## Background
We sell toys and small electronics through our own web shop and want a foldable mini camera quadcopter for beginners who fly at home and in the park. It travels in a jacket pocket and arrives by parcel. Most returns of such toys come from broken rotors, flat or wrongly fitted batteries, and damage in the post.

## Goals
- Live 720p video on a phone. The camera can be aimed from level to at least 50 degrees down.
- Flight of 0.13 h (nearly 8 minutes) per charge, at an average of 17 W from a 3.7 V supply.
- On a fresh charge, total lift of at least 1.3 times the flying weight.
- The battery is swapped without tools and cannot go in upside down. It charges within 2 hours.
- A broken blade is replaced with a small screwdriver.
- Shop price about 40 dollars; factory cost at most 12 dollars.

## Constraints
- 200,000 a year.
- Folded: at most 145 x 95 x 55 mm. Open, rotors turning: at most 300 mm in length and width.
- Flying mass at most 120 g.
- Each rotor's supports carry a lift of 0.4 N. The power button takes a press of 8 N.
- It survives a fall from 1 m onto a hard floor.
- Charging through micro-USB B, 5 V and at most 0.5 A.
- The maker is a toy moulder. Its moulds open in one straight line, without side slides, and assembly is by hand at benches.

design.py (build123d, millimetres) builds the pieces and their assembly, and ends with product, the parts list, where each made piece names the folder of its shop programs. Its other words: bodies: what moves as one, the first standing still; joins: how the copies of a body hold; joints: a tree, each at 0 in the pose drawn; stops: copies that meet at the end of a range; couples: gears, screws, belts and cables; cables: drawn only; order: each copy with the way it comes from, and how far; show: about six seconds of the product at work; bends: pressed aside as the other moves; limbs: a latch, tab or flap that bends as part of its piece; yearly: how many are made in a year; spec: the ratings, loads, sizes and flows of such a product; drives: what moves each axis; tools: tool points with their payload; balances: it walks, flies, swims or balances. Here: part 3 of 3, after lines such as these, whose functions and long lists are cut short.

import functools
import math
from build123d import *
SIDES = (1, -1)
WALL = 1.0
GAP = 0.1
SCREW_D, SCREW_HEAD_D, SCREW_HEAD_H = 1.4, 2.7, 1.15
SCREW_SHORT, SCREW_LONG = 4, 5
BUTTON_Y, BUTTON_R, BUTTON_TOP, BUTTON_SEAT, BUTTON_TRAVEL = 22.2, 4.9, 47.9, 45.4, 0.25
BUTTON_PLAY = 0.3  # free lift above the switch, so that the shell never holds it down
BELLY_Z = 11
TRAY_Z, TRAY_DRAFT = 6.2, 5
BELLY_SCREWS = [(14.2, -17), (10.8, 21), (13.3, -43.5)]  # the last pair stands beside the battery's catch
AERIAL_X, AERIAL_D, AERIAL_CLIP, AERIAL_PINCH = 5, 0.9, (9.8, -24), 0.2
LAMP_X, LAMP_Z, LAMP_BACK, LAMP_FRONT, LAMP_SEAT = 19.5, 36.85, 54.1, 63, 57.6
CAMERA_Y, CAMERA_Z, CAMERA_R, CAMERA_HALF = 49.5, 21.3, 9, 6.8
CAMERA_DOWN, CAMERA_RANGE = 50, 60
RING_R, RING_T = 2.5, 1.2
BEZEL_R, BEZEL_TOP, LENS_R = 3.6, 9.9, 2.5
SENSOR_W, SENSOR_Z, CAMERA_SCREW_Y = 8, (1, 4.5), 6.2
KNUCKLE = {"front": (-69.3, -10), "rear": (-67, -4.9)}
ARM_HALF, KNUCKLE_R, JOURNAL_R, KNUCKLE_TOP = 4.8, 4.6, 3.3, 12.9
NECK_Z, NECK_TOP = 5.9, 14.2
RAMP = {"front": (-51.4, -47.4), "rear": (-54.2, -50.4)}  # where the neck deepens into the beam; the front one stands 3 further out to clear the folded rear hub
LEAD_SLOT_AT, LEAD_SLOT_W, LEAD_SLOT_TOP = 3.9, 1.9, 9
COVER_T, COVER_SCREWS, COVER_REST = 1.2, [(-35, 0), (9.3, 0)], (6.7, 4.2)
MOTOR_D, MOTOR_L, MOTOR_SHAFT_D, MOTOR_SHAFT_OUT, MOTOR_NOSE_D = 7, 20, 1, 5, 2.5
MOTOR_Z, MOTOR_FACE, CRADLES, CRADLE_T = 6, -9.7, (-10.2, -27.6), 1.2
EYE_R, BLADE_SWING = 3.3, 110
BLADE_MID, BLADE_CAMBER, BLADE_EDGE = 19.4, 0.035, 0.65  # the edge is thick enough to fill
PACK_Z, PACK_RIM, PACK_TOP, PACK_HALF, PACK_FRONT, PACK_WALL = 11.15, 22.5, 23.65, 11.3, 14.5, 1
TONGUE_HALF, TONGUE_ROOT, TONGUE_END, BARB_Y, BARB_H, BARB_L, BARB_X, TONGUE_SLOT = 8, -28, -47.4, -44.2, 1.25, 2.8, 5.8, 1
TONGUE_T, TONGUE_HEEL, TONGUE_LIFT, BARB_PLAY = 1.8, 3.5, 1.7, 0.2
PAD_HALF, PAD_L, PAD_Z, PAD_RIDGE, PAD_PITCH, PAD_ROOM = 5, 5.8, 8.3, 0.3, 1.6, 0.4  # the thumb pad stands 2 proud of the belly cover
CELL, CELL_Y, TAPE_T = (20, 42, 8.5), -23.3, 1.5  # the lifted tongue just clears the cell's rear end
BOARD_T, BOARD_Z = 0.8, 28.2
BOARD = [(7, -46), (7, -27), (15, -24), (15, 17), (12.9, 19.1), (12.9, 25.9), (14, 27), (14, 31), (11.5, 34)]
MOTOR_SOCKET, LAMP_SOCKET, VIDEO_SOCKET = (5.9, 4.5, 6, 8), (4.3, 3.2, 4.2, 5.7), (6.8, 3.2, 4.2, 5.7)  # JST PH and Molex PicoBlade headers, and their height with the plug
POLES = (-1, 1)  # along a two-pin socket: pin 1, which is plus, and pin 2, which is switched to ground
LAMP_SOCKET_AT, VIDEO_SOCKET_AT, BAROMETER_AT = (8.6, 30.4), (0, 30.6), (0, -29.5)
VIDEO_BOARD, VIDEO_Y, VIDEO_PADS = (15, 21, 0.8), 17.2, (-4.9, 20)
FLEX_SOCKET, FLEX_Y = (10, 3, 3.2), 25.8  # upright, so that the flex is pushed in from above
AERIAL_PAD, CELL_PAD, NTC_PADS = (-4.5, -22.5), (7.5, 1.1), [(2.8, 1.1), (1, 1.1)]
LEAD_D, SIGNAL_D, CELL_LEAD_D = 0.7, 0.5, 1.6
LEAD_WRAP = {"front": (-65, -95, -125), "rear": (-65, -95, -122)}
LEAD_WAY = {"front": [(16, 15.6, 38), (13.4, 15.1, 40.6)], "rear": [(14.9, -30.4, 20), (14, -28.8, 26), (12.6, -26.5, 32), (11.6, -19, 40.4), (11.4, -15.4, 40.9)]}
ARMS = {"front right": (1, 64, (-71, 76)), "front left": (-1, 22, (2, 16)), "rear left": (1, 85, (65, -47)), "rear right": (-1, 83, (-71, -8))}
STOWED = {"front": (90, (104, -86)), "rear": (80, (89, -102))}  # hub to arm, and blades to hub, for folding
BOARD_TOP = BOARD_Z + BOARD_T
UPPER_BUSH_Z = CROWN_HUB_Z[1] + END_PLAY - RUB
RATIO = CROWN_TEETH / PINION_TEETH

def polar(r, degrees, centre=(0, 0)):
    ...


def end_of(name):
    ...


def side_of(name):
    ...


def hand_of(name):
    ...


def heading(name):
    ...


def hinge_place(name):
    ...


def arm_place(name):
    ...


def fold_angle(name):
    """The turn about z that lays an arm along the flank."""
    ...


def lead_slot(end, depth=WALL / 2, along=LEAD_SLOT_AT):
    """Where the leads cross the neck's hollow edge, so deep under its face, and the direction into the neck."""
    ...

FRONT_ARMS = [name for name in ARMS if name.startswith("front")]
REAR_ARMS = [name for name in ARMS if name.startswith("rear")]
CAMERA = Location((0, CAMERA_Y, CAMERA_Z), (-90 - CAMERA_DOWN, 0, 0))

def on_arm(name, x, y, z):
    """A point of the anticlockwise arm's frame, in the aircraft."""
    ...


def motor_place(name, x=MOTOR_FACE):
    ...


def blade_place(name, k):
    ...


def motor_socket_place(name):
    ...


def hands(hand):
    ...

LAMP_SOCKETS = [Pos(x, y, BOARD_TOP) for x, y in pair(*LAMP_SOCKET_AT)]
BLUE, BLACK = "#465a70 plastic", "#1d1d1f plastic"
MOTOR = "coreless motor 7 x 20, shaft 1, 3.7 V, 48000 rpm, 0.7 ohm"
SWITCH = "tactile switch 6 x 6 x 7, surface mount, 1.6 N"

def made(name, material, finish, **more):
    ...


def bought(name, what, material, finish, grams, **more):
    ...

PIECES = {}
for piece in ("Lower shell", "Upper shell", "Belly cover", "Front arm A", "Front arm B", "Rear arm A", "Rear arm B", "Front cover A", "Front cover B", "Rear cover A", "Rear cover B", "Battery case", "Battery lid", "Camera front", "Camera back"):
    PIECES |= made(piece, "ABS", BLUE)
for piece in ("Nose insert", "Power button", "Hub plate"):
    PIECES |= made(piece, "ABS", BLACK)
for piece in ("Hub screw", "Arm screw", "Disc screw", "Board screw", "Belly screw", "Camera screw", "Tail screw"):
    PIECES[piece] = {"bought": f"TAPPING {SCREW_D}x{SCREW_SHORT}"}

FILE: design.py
PIECES |= {
    "Nose screw": {"bought": f"TAPPING {SCREW_D}x{SCREW_LONG}"},
    **made("Hub", "PA6", BLACK),
    **made("Blade A", "PP", "#2c2c2c plastic", flexible=True),
    **made("Blade B", "PP", "#2c2c2c plastic", flexible=True),
    **made("Tail lens", "PC", "clear"),
    **made("Hinge disc", "acetal (POM)", "white plastic", flexible=True),
    **made("Pinion", "PA6", "white plastic"),
    **made("Crown gear", "acetal (POM)", "white plastic"),
    **made("Rotor shaft", "stainless steel 304", "steel"),
    **made("Contact finger", "phosphor bronze", "gold", flexible=True),
    **made("Barometer foam", "foam", "black foam"),
    **made("Barometer tape", "foam", "black foam"),
    **made("Flight board", "FR4", "green"),
    **made("Battery board", "FR4", "green"),
    **bought("Motor can", MOTOR, "steel, nickel plated", "nickel", 3.3),
    **bought("Motor shaft", MOTOR, "stainless steel", "steel", 0.18),
    **bought("Bush", "flanged sintered bush 1.5 x 3 x 3, flange 4 x 0.5", "sintered bronze", "bronze", 0.12),
    **bought("Camera module", "720p camera module 8 x 8, 120 degree lens, on flex, 3.3 V 0.3 W", "LCP and glass", "black plastic", 0.6),
    **bought("Video board", "Wi-Fi video transmitter module 15 x 21, 3.7 V 0.9 W, with coax aerial", "FR4", "green", 1.6),
    **bought("Cell", "lithium polymer pouch cell 852042, 3.7 V, 630 mAh, 25C, leads, 10k NTC thermistor under its wrap", "foil pouch, lithium polymer", "silver foil", 14.2),
    **bought("Cell tape", "double-sided foam tape 1.5", "foam", "white foam", 0.045),
    **bought("Barometer", "pressure sensor BMP280, LGA 2 x 2.5", "steel, nickel plated", "nickel", 0.01),
    **bought("Switch body", SWITCH, "PA6", "black plastic", 0.25),
    **bought("Switch plunger", SWITCH, "acetal (POM)", "grey plastic", 0.05),
    **bought("Motor socket", "JST PH header B2B-PH-K, 2 pins, 2 A", "PA6", "white plastic", 0.12),
    **bought("Motor plug", "JST PH plug PHR-2, 2 pins, 2 A", "PA6", "white plastic", 0.08),
    **bought("Lamp socket", "PicoBlade header 53047-0210, 2 pins, 1 A", "PA6", "white plastic", 0.05),
    **bought("Lamp plug", "PicoBlade plug 51021-0200, 2 pins, 1 A", "PA6", "white plastic", 0.04),
    **bought("Video socket", "PicoBlade header 53047-0410, 4 pins, 1 A", "PA6", "white plastic", 0.08),
    **bought("Video plug", "PicoBlade plug 51021-0400, 4 pins, 1 A", "PA6", "white plastic", 0.06),
    **bought("Hinge washer", "flat NBR washer 7 x 9 x 1.5, 40 Shore A, greased", "rubber", "black rubber", 0.045),
    **bought("Tilt ring", f"flat NBR washer 3 x 5 x {RING_T}, 50 Shore A", "rubber", "black rubber", 0.02),
    "Nose lamp": {"bought": "LED 3", "finish": "clear"},
}

UP, DOWN = [0, 0, 1], [0, 0, -1]
LOOK = CAMERA.z_axis.direction
BODIES, JOINS, JOINTS, STOPS, COUPLES, DRIVES, BENDS, CABLES = {"frame": []}, [], [], [], [], [], [], []
ARM_GROUPS, ARM_STEPS, PROPELLER_STEPS = [], [], []


def copies(piece, first, last):
    return [f"{piece}-{n}" for n in range(first, last + 1)]


def put(what, way=None, travel=0):
    step = {"put": [what] if isinstance(what, str) else what}
    return step | {"from": list(way), "travel": travel} if way else step


def cable(d, finish, *points):
    """A cable through (body, point) pairs; at each point it heads from the one before to the one after."""
    spots = [Vector(p) for _, p in points]
    ways = [((b - p).normalized() if b != p else Vector()) + ((p - a).normalized() if a != p else Vector()) for a, p, b in zip(spots[:1] + spots, spots, spots[1:] + spots[-1:])]
    return {"d": d, "finish": finish, "through": [[body, list(p), list(way.normalized())] for (body, _), p, way in zip(points, spots, ways)]}


def arm_copy(name, piece="arm"):
    return f"{end_of(name).title()} {piece} {'A' if hand_of(name) > 0 else 'B'}-1"


def blade_copies(name):
    k = hands(hand_of(name)).index(name)
    return copies("Blade A" if hand_of(name) > 0 else "Blade B", 2 * k + 1, 2 * k + 2)


def blades_at(name, swings):
    return {f"{name} blade {k + 1}": swing - ARMS[name][2][k] for k, swing in enumerate(swings)}


def stowed(name):
    """The joint values at which a propeller lies back along its arm."""
    hub, swings = STOWED[end_of(name)]
    turn = (heading(name) + hand_of(name) * hub - ARMS[name][1] + 180) % 360 - 180
    return {f"{name} rotor": turn} | blades_at(name, [hand_of(name) * swing for swing in swings])


def motor_lead(name, way):
    """From the motor's brush plate along the arm, out of the neck, round the journal and down into its plug."""
    end, side, z = end_of(name), side_of(name), 9.3 + way * LEAD_D * 0.55
    back, knuckle = MOTOR_FACE - MOTOR_L, KNUCKLE[end]
    low = z - 1.4
    on = [(back + 0.4, way * 1.4, MOTOR_Z), (back - 1.6, way * 1.6, MOTOR_Z + 0.1), (COVER_SCREWS[0][0], way * 2.7, MOTOR_Z + 0.8), (-44, way * 0.8, z - 0.5), (RAMP[end][0], 0, z - 0.5)]
    on += [(*lead_slot(end, 3.4, LEAD_SLOT_AT + 2)[0], low + 0.2), (*lead_slot(end)[0], low)]
    around = [(*polar(KNUCKLE_R + 1.3, -32, knuckle), low + 0.3)] + [(*polar(KNUCKLE_R + 0.9, a, knuckle), z) for a in LEAD_WRAP[end]]
    top = (motor_socket_place(name) * Pos(way, 0, MOTOR_SOCKET[3])).position
    inside = [(side * x, y + way * LEAD_D * 0.55, h + way * LEAD_D * 0.55) for x, y, h in LEAD_WAY[end]]
    return [(f"{name} arm", on_arm(name, *p)) for p in on] + [("frame", p) for p in [on_arm(name, *p) for p in around] + inside + [top + Vector(0, 0, 1.5), top]]


for n, name in enumerate(ARMS, 1):
    end, hand = end_of(name), hand_of(name)
    beam, cover, blades, along = arm_copy(name), arm_copy(name, "cover"), blade_copies(name), arm_place(name).x_axis.direction
    can, spindle, pinion, crown, shaft, hub, plate, washer, disc = (f"{piece}-{n}" for piece in ("Motor can", "Motor shaft", "Pinion", "Crown gear", "Rotor shaft", "Hub", "Hub plate", "Hinge washer", "Hinge disc"))
    bushes, arm_screws = [f"Bush-{n}", f"Bush-{n + 4}"], copies("Arm screw", 2 * n - 1, 2 * n)
    BODIES |= {
        f"{name} arm": [beam, cover, can, *bushes, *arm_screws],
        f"{name} motor": [spindle, pinion],
        f"{name} rotor": [shaft, crown, hub, plate, f"Hub screw-{n}"],
        **{f"{name} blade {k + 1}": [blades[k]] for k in (0, 1)},
    }
    JOINS += [[bushes[0], beam, "press"], [bushes[1], cover, "press"], [pinion, spindle, "press"], [crown, shaft, "press"], [hub, shaft, "press"], [can, beam, "press"],
              [f"Motor socket-{n}", "Flight board-1", "solder"], [f"Motor plug-{n}", f"Motor socket-{n}", "press"]]  # a plug is pushed in and pulled out by hand
    behind = name.replace("front", "rear")
    first = stowed(name) | (stowed(behind) | {f"{behind} arm": fold_angle(behind)} if end == "front" else {})
    JOINTS += [
        {"name": f"{name} arm", "type": "hinge", "on": "frame", "moves": f"{name} arm", "at": list(hinge_place(name).position + Vector(0, 0, NECK_Z + 3)), "axis": UP,
         "range": sorted((0, fold_angle(name))), "after": first, "holds_by": [washer, beam]},
        {"name": f"{name} rotor", "type": "hinge", "on": f"{name} arm", "moves": f"{name} rotor", "at": list(on_arm(name, 0, 0, UPPER_BUSH_Z)), "axis": UP},
        {"name": f"{name} motor", "type": "hinge", "on": f"{name} arm", "moves": f"{name} motor", "at": list(motor_place(name).position), "axis": list(along)},
    ]
    STOPS += [{"joint": f"{name} arm", "at": 0, "between": [beam, "Lower shell-1"]},
              {"joint": f"{name} arm", "at": fold_angle(name), "between": [beam, "Upper shell-1" if end == "front" else "Lower shell-1"]}]
    for k in (0, 1):
        joint, ends = f"{name} blade {k + 1}", [way * BLADE_SWING - ARMS[name][2][k] for way in (-1, 1)]
        JOINTS.append({"name": joint, "type": "hinge", "on": f"{name} rotor", "moves": joint, "at": list(blade_place(name, k).position + Vector(0, 0, BLADE_MID)), "axis": UP,
                       "range": ends, "holds_by": "load"})
        STOPS += [{"joint": joint, "at": at, "between": [blades[k], plate]} for at in ends]
    COUPLES.append({"follows": f"{name} motor", "drive": f"{name} rotor", "ratio": RATIO, "between": [pinion, crown]})
    # 0.72 mN m an ampere at the motor, less 0.1 A for its friction: 1.4 A at full throttle and 2 A at the controller's limit, through the gears at 85 per cent
    DRIVES.append({"joint": f"{name} rotor", "by": [can, spindle], "rated": 0.0036, "peak": 0.0052, "speed": 6 * 8000})
    BENDS.append([disc, beam])
    CABLES += [cable(LEAD_D, f"{colour} pvc", *motor_lead(name, way)) for way, colour in zip(POLES, ("red", "blue") if hand < 0 else ("white", "black"))]
    ARM_GROUPS += [
        {"group": f"{name} motor", "steps": [put([can, spindle]), put(pinion, along, 6)]},
        {"group": f"{name} gear", "steps": [put(shaft), put(crown, UP, 15)]},
        {"group": f"{name} cover", "steps": [put(cover), put(bushes[1], UP, 5)]},
        {"group": f"{name} arm", "steps": [put(beam), put(bushes[0], DOWN, 16), put(f"@{name} gear", DOWN, 20), put(f"@{name} motor", DOWN, 12), put(f"@{name} cover", DOWN, 8), put(arm_screws, DOWN, 6)]},
        {"group": f"{name} propeller", "steps": [put(hub), put(blades[0], UP, 8), put(blades[1], UP, 8), put(plate, UP, 5), put(f"Hub screw-{n}", UP, 6)]},
    ]
    ARM_STEPS += [put(washer, UP, 15), put(f"@{name} arm", UP, 30), put(disc, UP, 15), put(copies("Disc screw", 2 * n - 1, 2 * n), UP, 15)]
    PROPELLER_STEPS.append(put(f"@{name} propeller", UP, 6))

# Supply and signals:
# - VBAT, 3.7 V from the cell through its protection board and the two contact fingers: 4 A in hover, 8.4 A with all motors at their limit; it feeds motors, lamps and the video board
#   The cartridge cuts off at 16 A, and at 11 if its threshold is low, its switches hot and the cell flat
# - 3.0 V, 60 mA from the flight board's regulator: controller, radio, inertial sensor and barometer
# - each motor: a low-side MOSFET with a flyback diode and a 20 milliohm shunt on the flight board, a two-pin plug, and a pair of leads through its hinge
#   Red or white is plus. Seen on its shaft, a motor with red and blue leads turns clockwise, one with white and black anticlockwise, and so does its rotor from above
#   Blocked, it would draw 5.3 A: the controller reads the shunt, holds it to 2 A, and stops all four after 0.3 s at that limit
# - charging: 5 V at the cartridge's micro-USB socket, the charger set to 0.47 A within 5 per cent; the thermistor on the cell allows it from 5 to 47 C
# - the controller keeps the aircraft below 10 m, and lands it by itself when 30 mAh are left
# - nose lamps: one MOSFET, two plugs, a pair of leads each, the red one to the anode; status lamps, tail lamp and power switch sit on the board
# - video board: supply and serial link through a four-pin plug; the camera hangs on its flex
# - the emergency stop comes by radio and takes the drive from all four MOSFETs; there are no brakes and no encoders
for s, place in zip(SIDES, LAMP_SOCKETS):
    for way, colour in zip(POLES, ("red", "black")):
        top, x = place.position + Vector(way * 0.6, 0, LAMP_SOCKET[3]), s * LAMP_X + way * 1.27
        way_there = [top, top + Vector(0, 0.2, 1.5), top + Vector(s * 1.5, 4, 4), (s * 14 + way * 0.5, 43, 38.5), (s * 15.6 + way * 0.5, 48.5, LAMP_Z + way * 0.5), (x, LAMP_SEAT - 6.5, LAMP_Z), (x, LAMP_SEAT - 5, LAMP_Z)]
        CABLES.append(cable(SIGNAL_D, f"{colour} pvc", *[("frame", p) for p in way_there]))
for k, colour in enumerate(("red", "black", "yellow", "white")):
    x, top = (k - 1.5) * 1.25, BOARD_TOP + VIDEO_SOCKET[3]
    y, edge, floor = VIDEO_SOCKET_AT[1], BOARD[-1][1], TRAY_Z + WALL + VIDEO_BOARD[2]
    over_edge = [(y, top), (y + 0.3, top + 1.4), (y + 2.6, top + 3), (edge + 1.4, top)]
    beside_flex = [(edge + 1.4, BOARD_Z - 0.5), (edge - 4, 22), (VIDEO_PADS[1] + 3, 17), (VIDEO_PADS[1], BELLY_Z + 1), (VIDEO_PADS[1], floor)]
    CABLES.append(cable(SIGNAL_D, f"{colour} pvc", *[("frame", (x, *p)) for p in over_edge], *[("frame", (x + VIDEO_PADS[0], *p)) for p in beside_flex]))
CELL_FRONT, PADS_Z = CELL_Y + CELL[1] / 2, PACK_RIM - BOARD_T
CABLES += [
    # with a loop of 15 to spare for plugging and tilting
    cable(0.2, "amber film", *[("camera", (CAMERA * Pos(0, 0, z)).position) for z in (SENSOR_Z[0], -CAMERA_R + 1, -CAMERA_R - 0.6)],
          *[("frame", (0, *p)) for p in ((39.6, 28.6), (36.5, 25.5), (29, 24.5), (21.5, 24), (19, 21), (21.5, 18), (FLEX_Y - 0.6, 16), (FLEX_Y, 13.5), (FLEX_Y, TRAY_Z + WALL + VIDEO_BOARD[2] + FLEX_SOCKET[2]))]),
    cable(AERIAL_D, "white pvc", *[("frame", p) for p in ((AERIAL_X, 8, TRAY_Z + 1.8), (AERIAL_X, 5.5, 8.9), (AERIAL_X, 1, 9.2), (9.4, -12, 9.3), (*AERIAL_CLIP, 9.4), (10, -36, 9), (9, -44.9, 8), (4.9, -49.3, 6), (-2.6, -54.9, 4))]),  # video aerial, pinched in the belly cover's clip
    cable(SIGNAL_D, "grey pvc", *[("frame", p) for p in ((*AERIAL_PAD, BOARD_TOP), (AERIAL_PAD[0], AERIAL_PAD[1] + 0.3, BOARD_TOP + 3), (AERIAL_PAD[0], AERIAL_PAD[1] + 6, 38), (AERIAL_PAD[0], AERIAL_PAD[1] + 24, 40))]),  # control aerial
    *[cable(CELL_LEAD_D, f"{colour} silicone", *[("battery", (s * (CELL_PAD[0] - inward), y, z)) for inward, y, z in ((1.6, CELL_FRONT, 15.5), (1.5, CELL_FRONT + 1.2, 15.7), (0.4, CELL_PAD[1] - 0.3, 19), (0, CELL_PAD[1], PADS_Z))])
      for s, colour in zip(SIDES, ("red", "black"))],
    *[cable(SIGNAL_D, "yellow pvc", *[("battery", (x, *p)) for p in ((CELL_FRONT, 17.5), (CELL_FRONT + 1.2, 17.7), (y - 0.2, 19.6), (y, PADS_Z))]) for x, y in NTC_PADS],  # the cell's thermistor
]

LATCH = 5
BODIES |= {
    "camera": ["Camera front-1", "Camera back-1", "Camera module-1", *copies("Camera screw", 1, 2), *copies("Tilt ring", 1, 2)],
    "battery": ["Battery case-1", "Battery lid-1", "Cell-1", "Cell tape-1", "Battery board-1"],
    "button": ["Power button-1", "Switch plunger-1"],  # in its free lift the button leaves the plunger, which stays in its switch
}
JOINS += [
    ["Battery lid-1", "Battery case-1", "weld"],  # by ultrasound; the ridge that melts is left out
    ["Cell tape-1", "Battery case-1", "glue"], ["Cell-1", "Cell tape-1", "glue"],
    ["Barometer tape-1", "Flight board-1", "glue"], ["Barometer foam-1", "Barometer tape-1", "glue"],
    ["Video board-1", "Belly cover-1", "glue"],  # it is self-adhesive
    ["Power button-1", "Switch plunger-1", "rests"],
    *[[part, "Flight board-1", "solder"] for part in ("Barometer-1", "Switch body-1", "Video socket-1", *copies("Lamp socket", 1, 2), *copies("Contact finger", 1, 2))],
    *[[f"Nose lamp-{n}", "Nose insert-1", "glue"] for n in (1, 2)],
    *[[f"{kind} plug-{n}", f"{kind} socket-{n}", "press"] for kind, n in (("Lamp", 1), ("Lamp", 2), ("Video", 1))],  # pushed in and pulled out by hand
]
JOINTS += [
    {"name": "camera tilt", "type": "hinge", "on": "frame", "moves": "camera", "at": [0, CAMERA_Y, CAMERA_Z], "axis": [1, 0, 0], "range": [CAMERA_DOWN - CAMERA_RANGE, CAMERA_DOWN], "holds_by": ["Tilt ring-1", "Lower shell-1"]},
    # the tongue's barbs hold the cartridge; it is charged outside the aircraft, at the socket in its front end
    {"name": "battery", "type": "slide", "on": "frame", "moves": "battery", "at": [0, CELL_Y, 17], "axis": [0, -1, 0], "range": [0, 68], "comes_out": True, "after": {"latch": LATCH}, "holds_by": ["Battery case-1", "Belly cover-1"]},
    {"name": "button", "type": "slide", "on": "frame", "moves": "button", "at": [0, BUTTON_Y, BUTTON_SEAT], "axis": DOWN, "range": [-BUTTON_PLAY, BUTTON_TRAVEL], "holds_by": ["Switch plunger-1", "Switch body-1"]},
]
STOPS += [
    {"joint": "camera tilt", "at": CAMERA_DOWN, "between": ["Camera back-1", "Lower shell-1"]},
    {"joint": "camera tilt", "at": CAMERA_DOWN - CAMERA_RANGE, "between": ["Camera back-1", "Upper shell-1"]},
    {"joint": "battery", "at": 0, "between": ["Battery case-1", "Lower shell-1"]},
    {"joint": "button", "at": -BUTTON_PLAY, "between": ["Power button-1", "Upper shell-1"]},
    {"joint": "button", "at": BUTTON_TRAVEL, "between": ["Switch plunger-1", "Switch body-1"]},
]
BENDS += [[finger, "Battery board-1"] for finger in copies("Contact finger", 1, 2)]
SOCKETS, PLUGS = ([*copies(f"Motor {part}", 1, 4), *copies(f"Lamp {part}", 1, 2), f"Video {part}-1"] for part in ("socket", "plug"))
TURNS = {f"{name} rotor": hand_of(name) * 720 for name in ARMS}

product = {
    "name": "Folding camera quadcopter",
    "yearly": 200000,
    "pieces": PIECES,
    "bodies": BODIES,
    "joins": JOINS,
    "joints": JOINTS,
    "stops": STOPS,
    "couples": COUPLES,
    "drives": DRIVES,
    "bends": BENDS,
    "limbs": [{"name": "latch", "of": "Battery case-1", "box": [[-TONGUE_HALF - 0.3, TONGUE_END - 0.3, PAD_Z - PAD_RIDGE - GAP], [TONGUE_HALF + 0.3, TONGUE_ROOT - GAP, PACK_Z + TONGUE_T + GAP]],
               "at": [0, TONGUE_ROOT, PACK_Z + TONGUE_T / 2], "axis": [-1, 0, 0], "range": [0, LATCH]}],
    "cables": CABLES,
    "balances": True,
    "tools": [{"on": "Camera module-1", "at": list((CAMERA * Pos(0, 0, BEZEL_TOP)).position), "payload_kg": 0}],
    "order": [
        *ARM_GROUPS,
        {"group": "camera", "steps": [put("Camera front-1"), put("Camera module-1", -LOOK, 12), put("Camera back-1", -LOOK, 6), put(copies("Camera screw", 1, 2), -LOOK, 12),
                                      *[put(ring, (s, 0, 0), 4) for s, ring in zip(SIDES, copies("Tilt ring", 1, 2))]]},
        {"group": "board", "steps": [put("Flight board-1"), put("Barometer-1", UP, 5), put(["Switch body-1", "Switch plunger-1"], UP, 5), put(SOCKETS, UP, 5), put(copies("Contact finger", 1, 2), DOWN, 5),
                                     put("Barometer tape-1", UP, 5), put("Barometer foam-1", UP, 5)]},
        {"group": "nose", "steps": [put("Nose insert-1"), put(copies("Nose lamp", 1, 2), (0, -1, 0), 10)]},
        {"group": "belly", "steps": [put("Belly cover-1"), put("Video board-1", UP, 8)]},
        {"group": "battery", "steps": [put("Battery case-1"), put("Cell tape-1", UP, 14), put("Cell-1", UP, 14), put("Battery board-1", UP, 6), put("Battery lid-1", UP, 4)]},
        put("Lower shell-1"),
        put("@belly", DOWN, 12), put(copies("Belly screw", 1, 2 * len(BELLY_SCREWS)), DOWN, 12),  # the video plug goes up through the window and is laid forward
        *ARM_STEPS,
        put("@camera", UP, 32), put("Tail lens-1", UP, 10), put("@nose", UP, 14),  # the flex is plugged through the window, before the flight board covers it
        put("@board", UP, 22), put(copies("Board screw", 1, 4), UP, 16), put(PLUGS, UP, 12),
        put("Power button-1", UP, 8), put("Upper shell-1", UP, 30), put(copies("Tail screw", 1, 2) + copies("Nose screw", 1, 2), DOWN, 30),
        *PROPELLER_STEPS,
        put("@battery", (0, -1, 0), 70),
    ],
    "show": [
        {"move": {"button": BUTTON_TRAVEL}, "seconds": 0.2},
        {"move": {"button": 0}, "light": True, "seconds": 0.2},
        {"move": {joint: at for name in ARMS for joint, at in blades_at(name, (0, 0)).items()} | {joint: turn / 3 for joint, turn in TURNS.items()}, "seconds": 0.8},
        {"move": TURNS | {"camera tilt": CAMERA_DOWN}, "seconds": 2.4, "steady": True},
        {"move": {joint: TURNS.get(joint, 0) + at for name in ARMS for joint, at in stowed(name).items()}, "seconds": 0.7},
        {"move": {f"{name} arm": fold_angle(name) for name in REAR_ARMS}, "seconds": 0.9},
        {"move": {f"{name} arm": fold_angle(name) for name in FRONT_ARMS}, "seconds": 1},
    ],
    "spec": {"grams": 102, "size": [None, None, 50], "volts": 3.7, "watts": 17, "run_hours": 0.13,
             "loads": [*[{"on": hub, "newtons": 0.4, "way": UP} for hub in copies("Hub", 1, 4)], {"on": "Power button-1", "newtons": 8, "way": DOWN}]},  # full thrust, and a finger
}
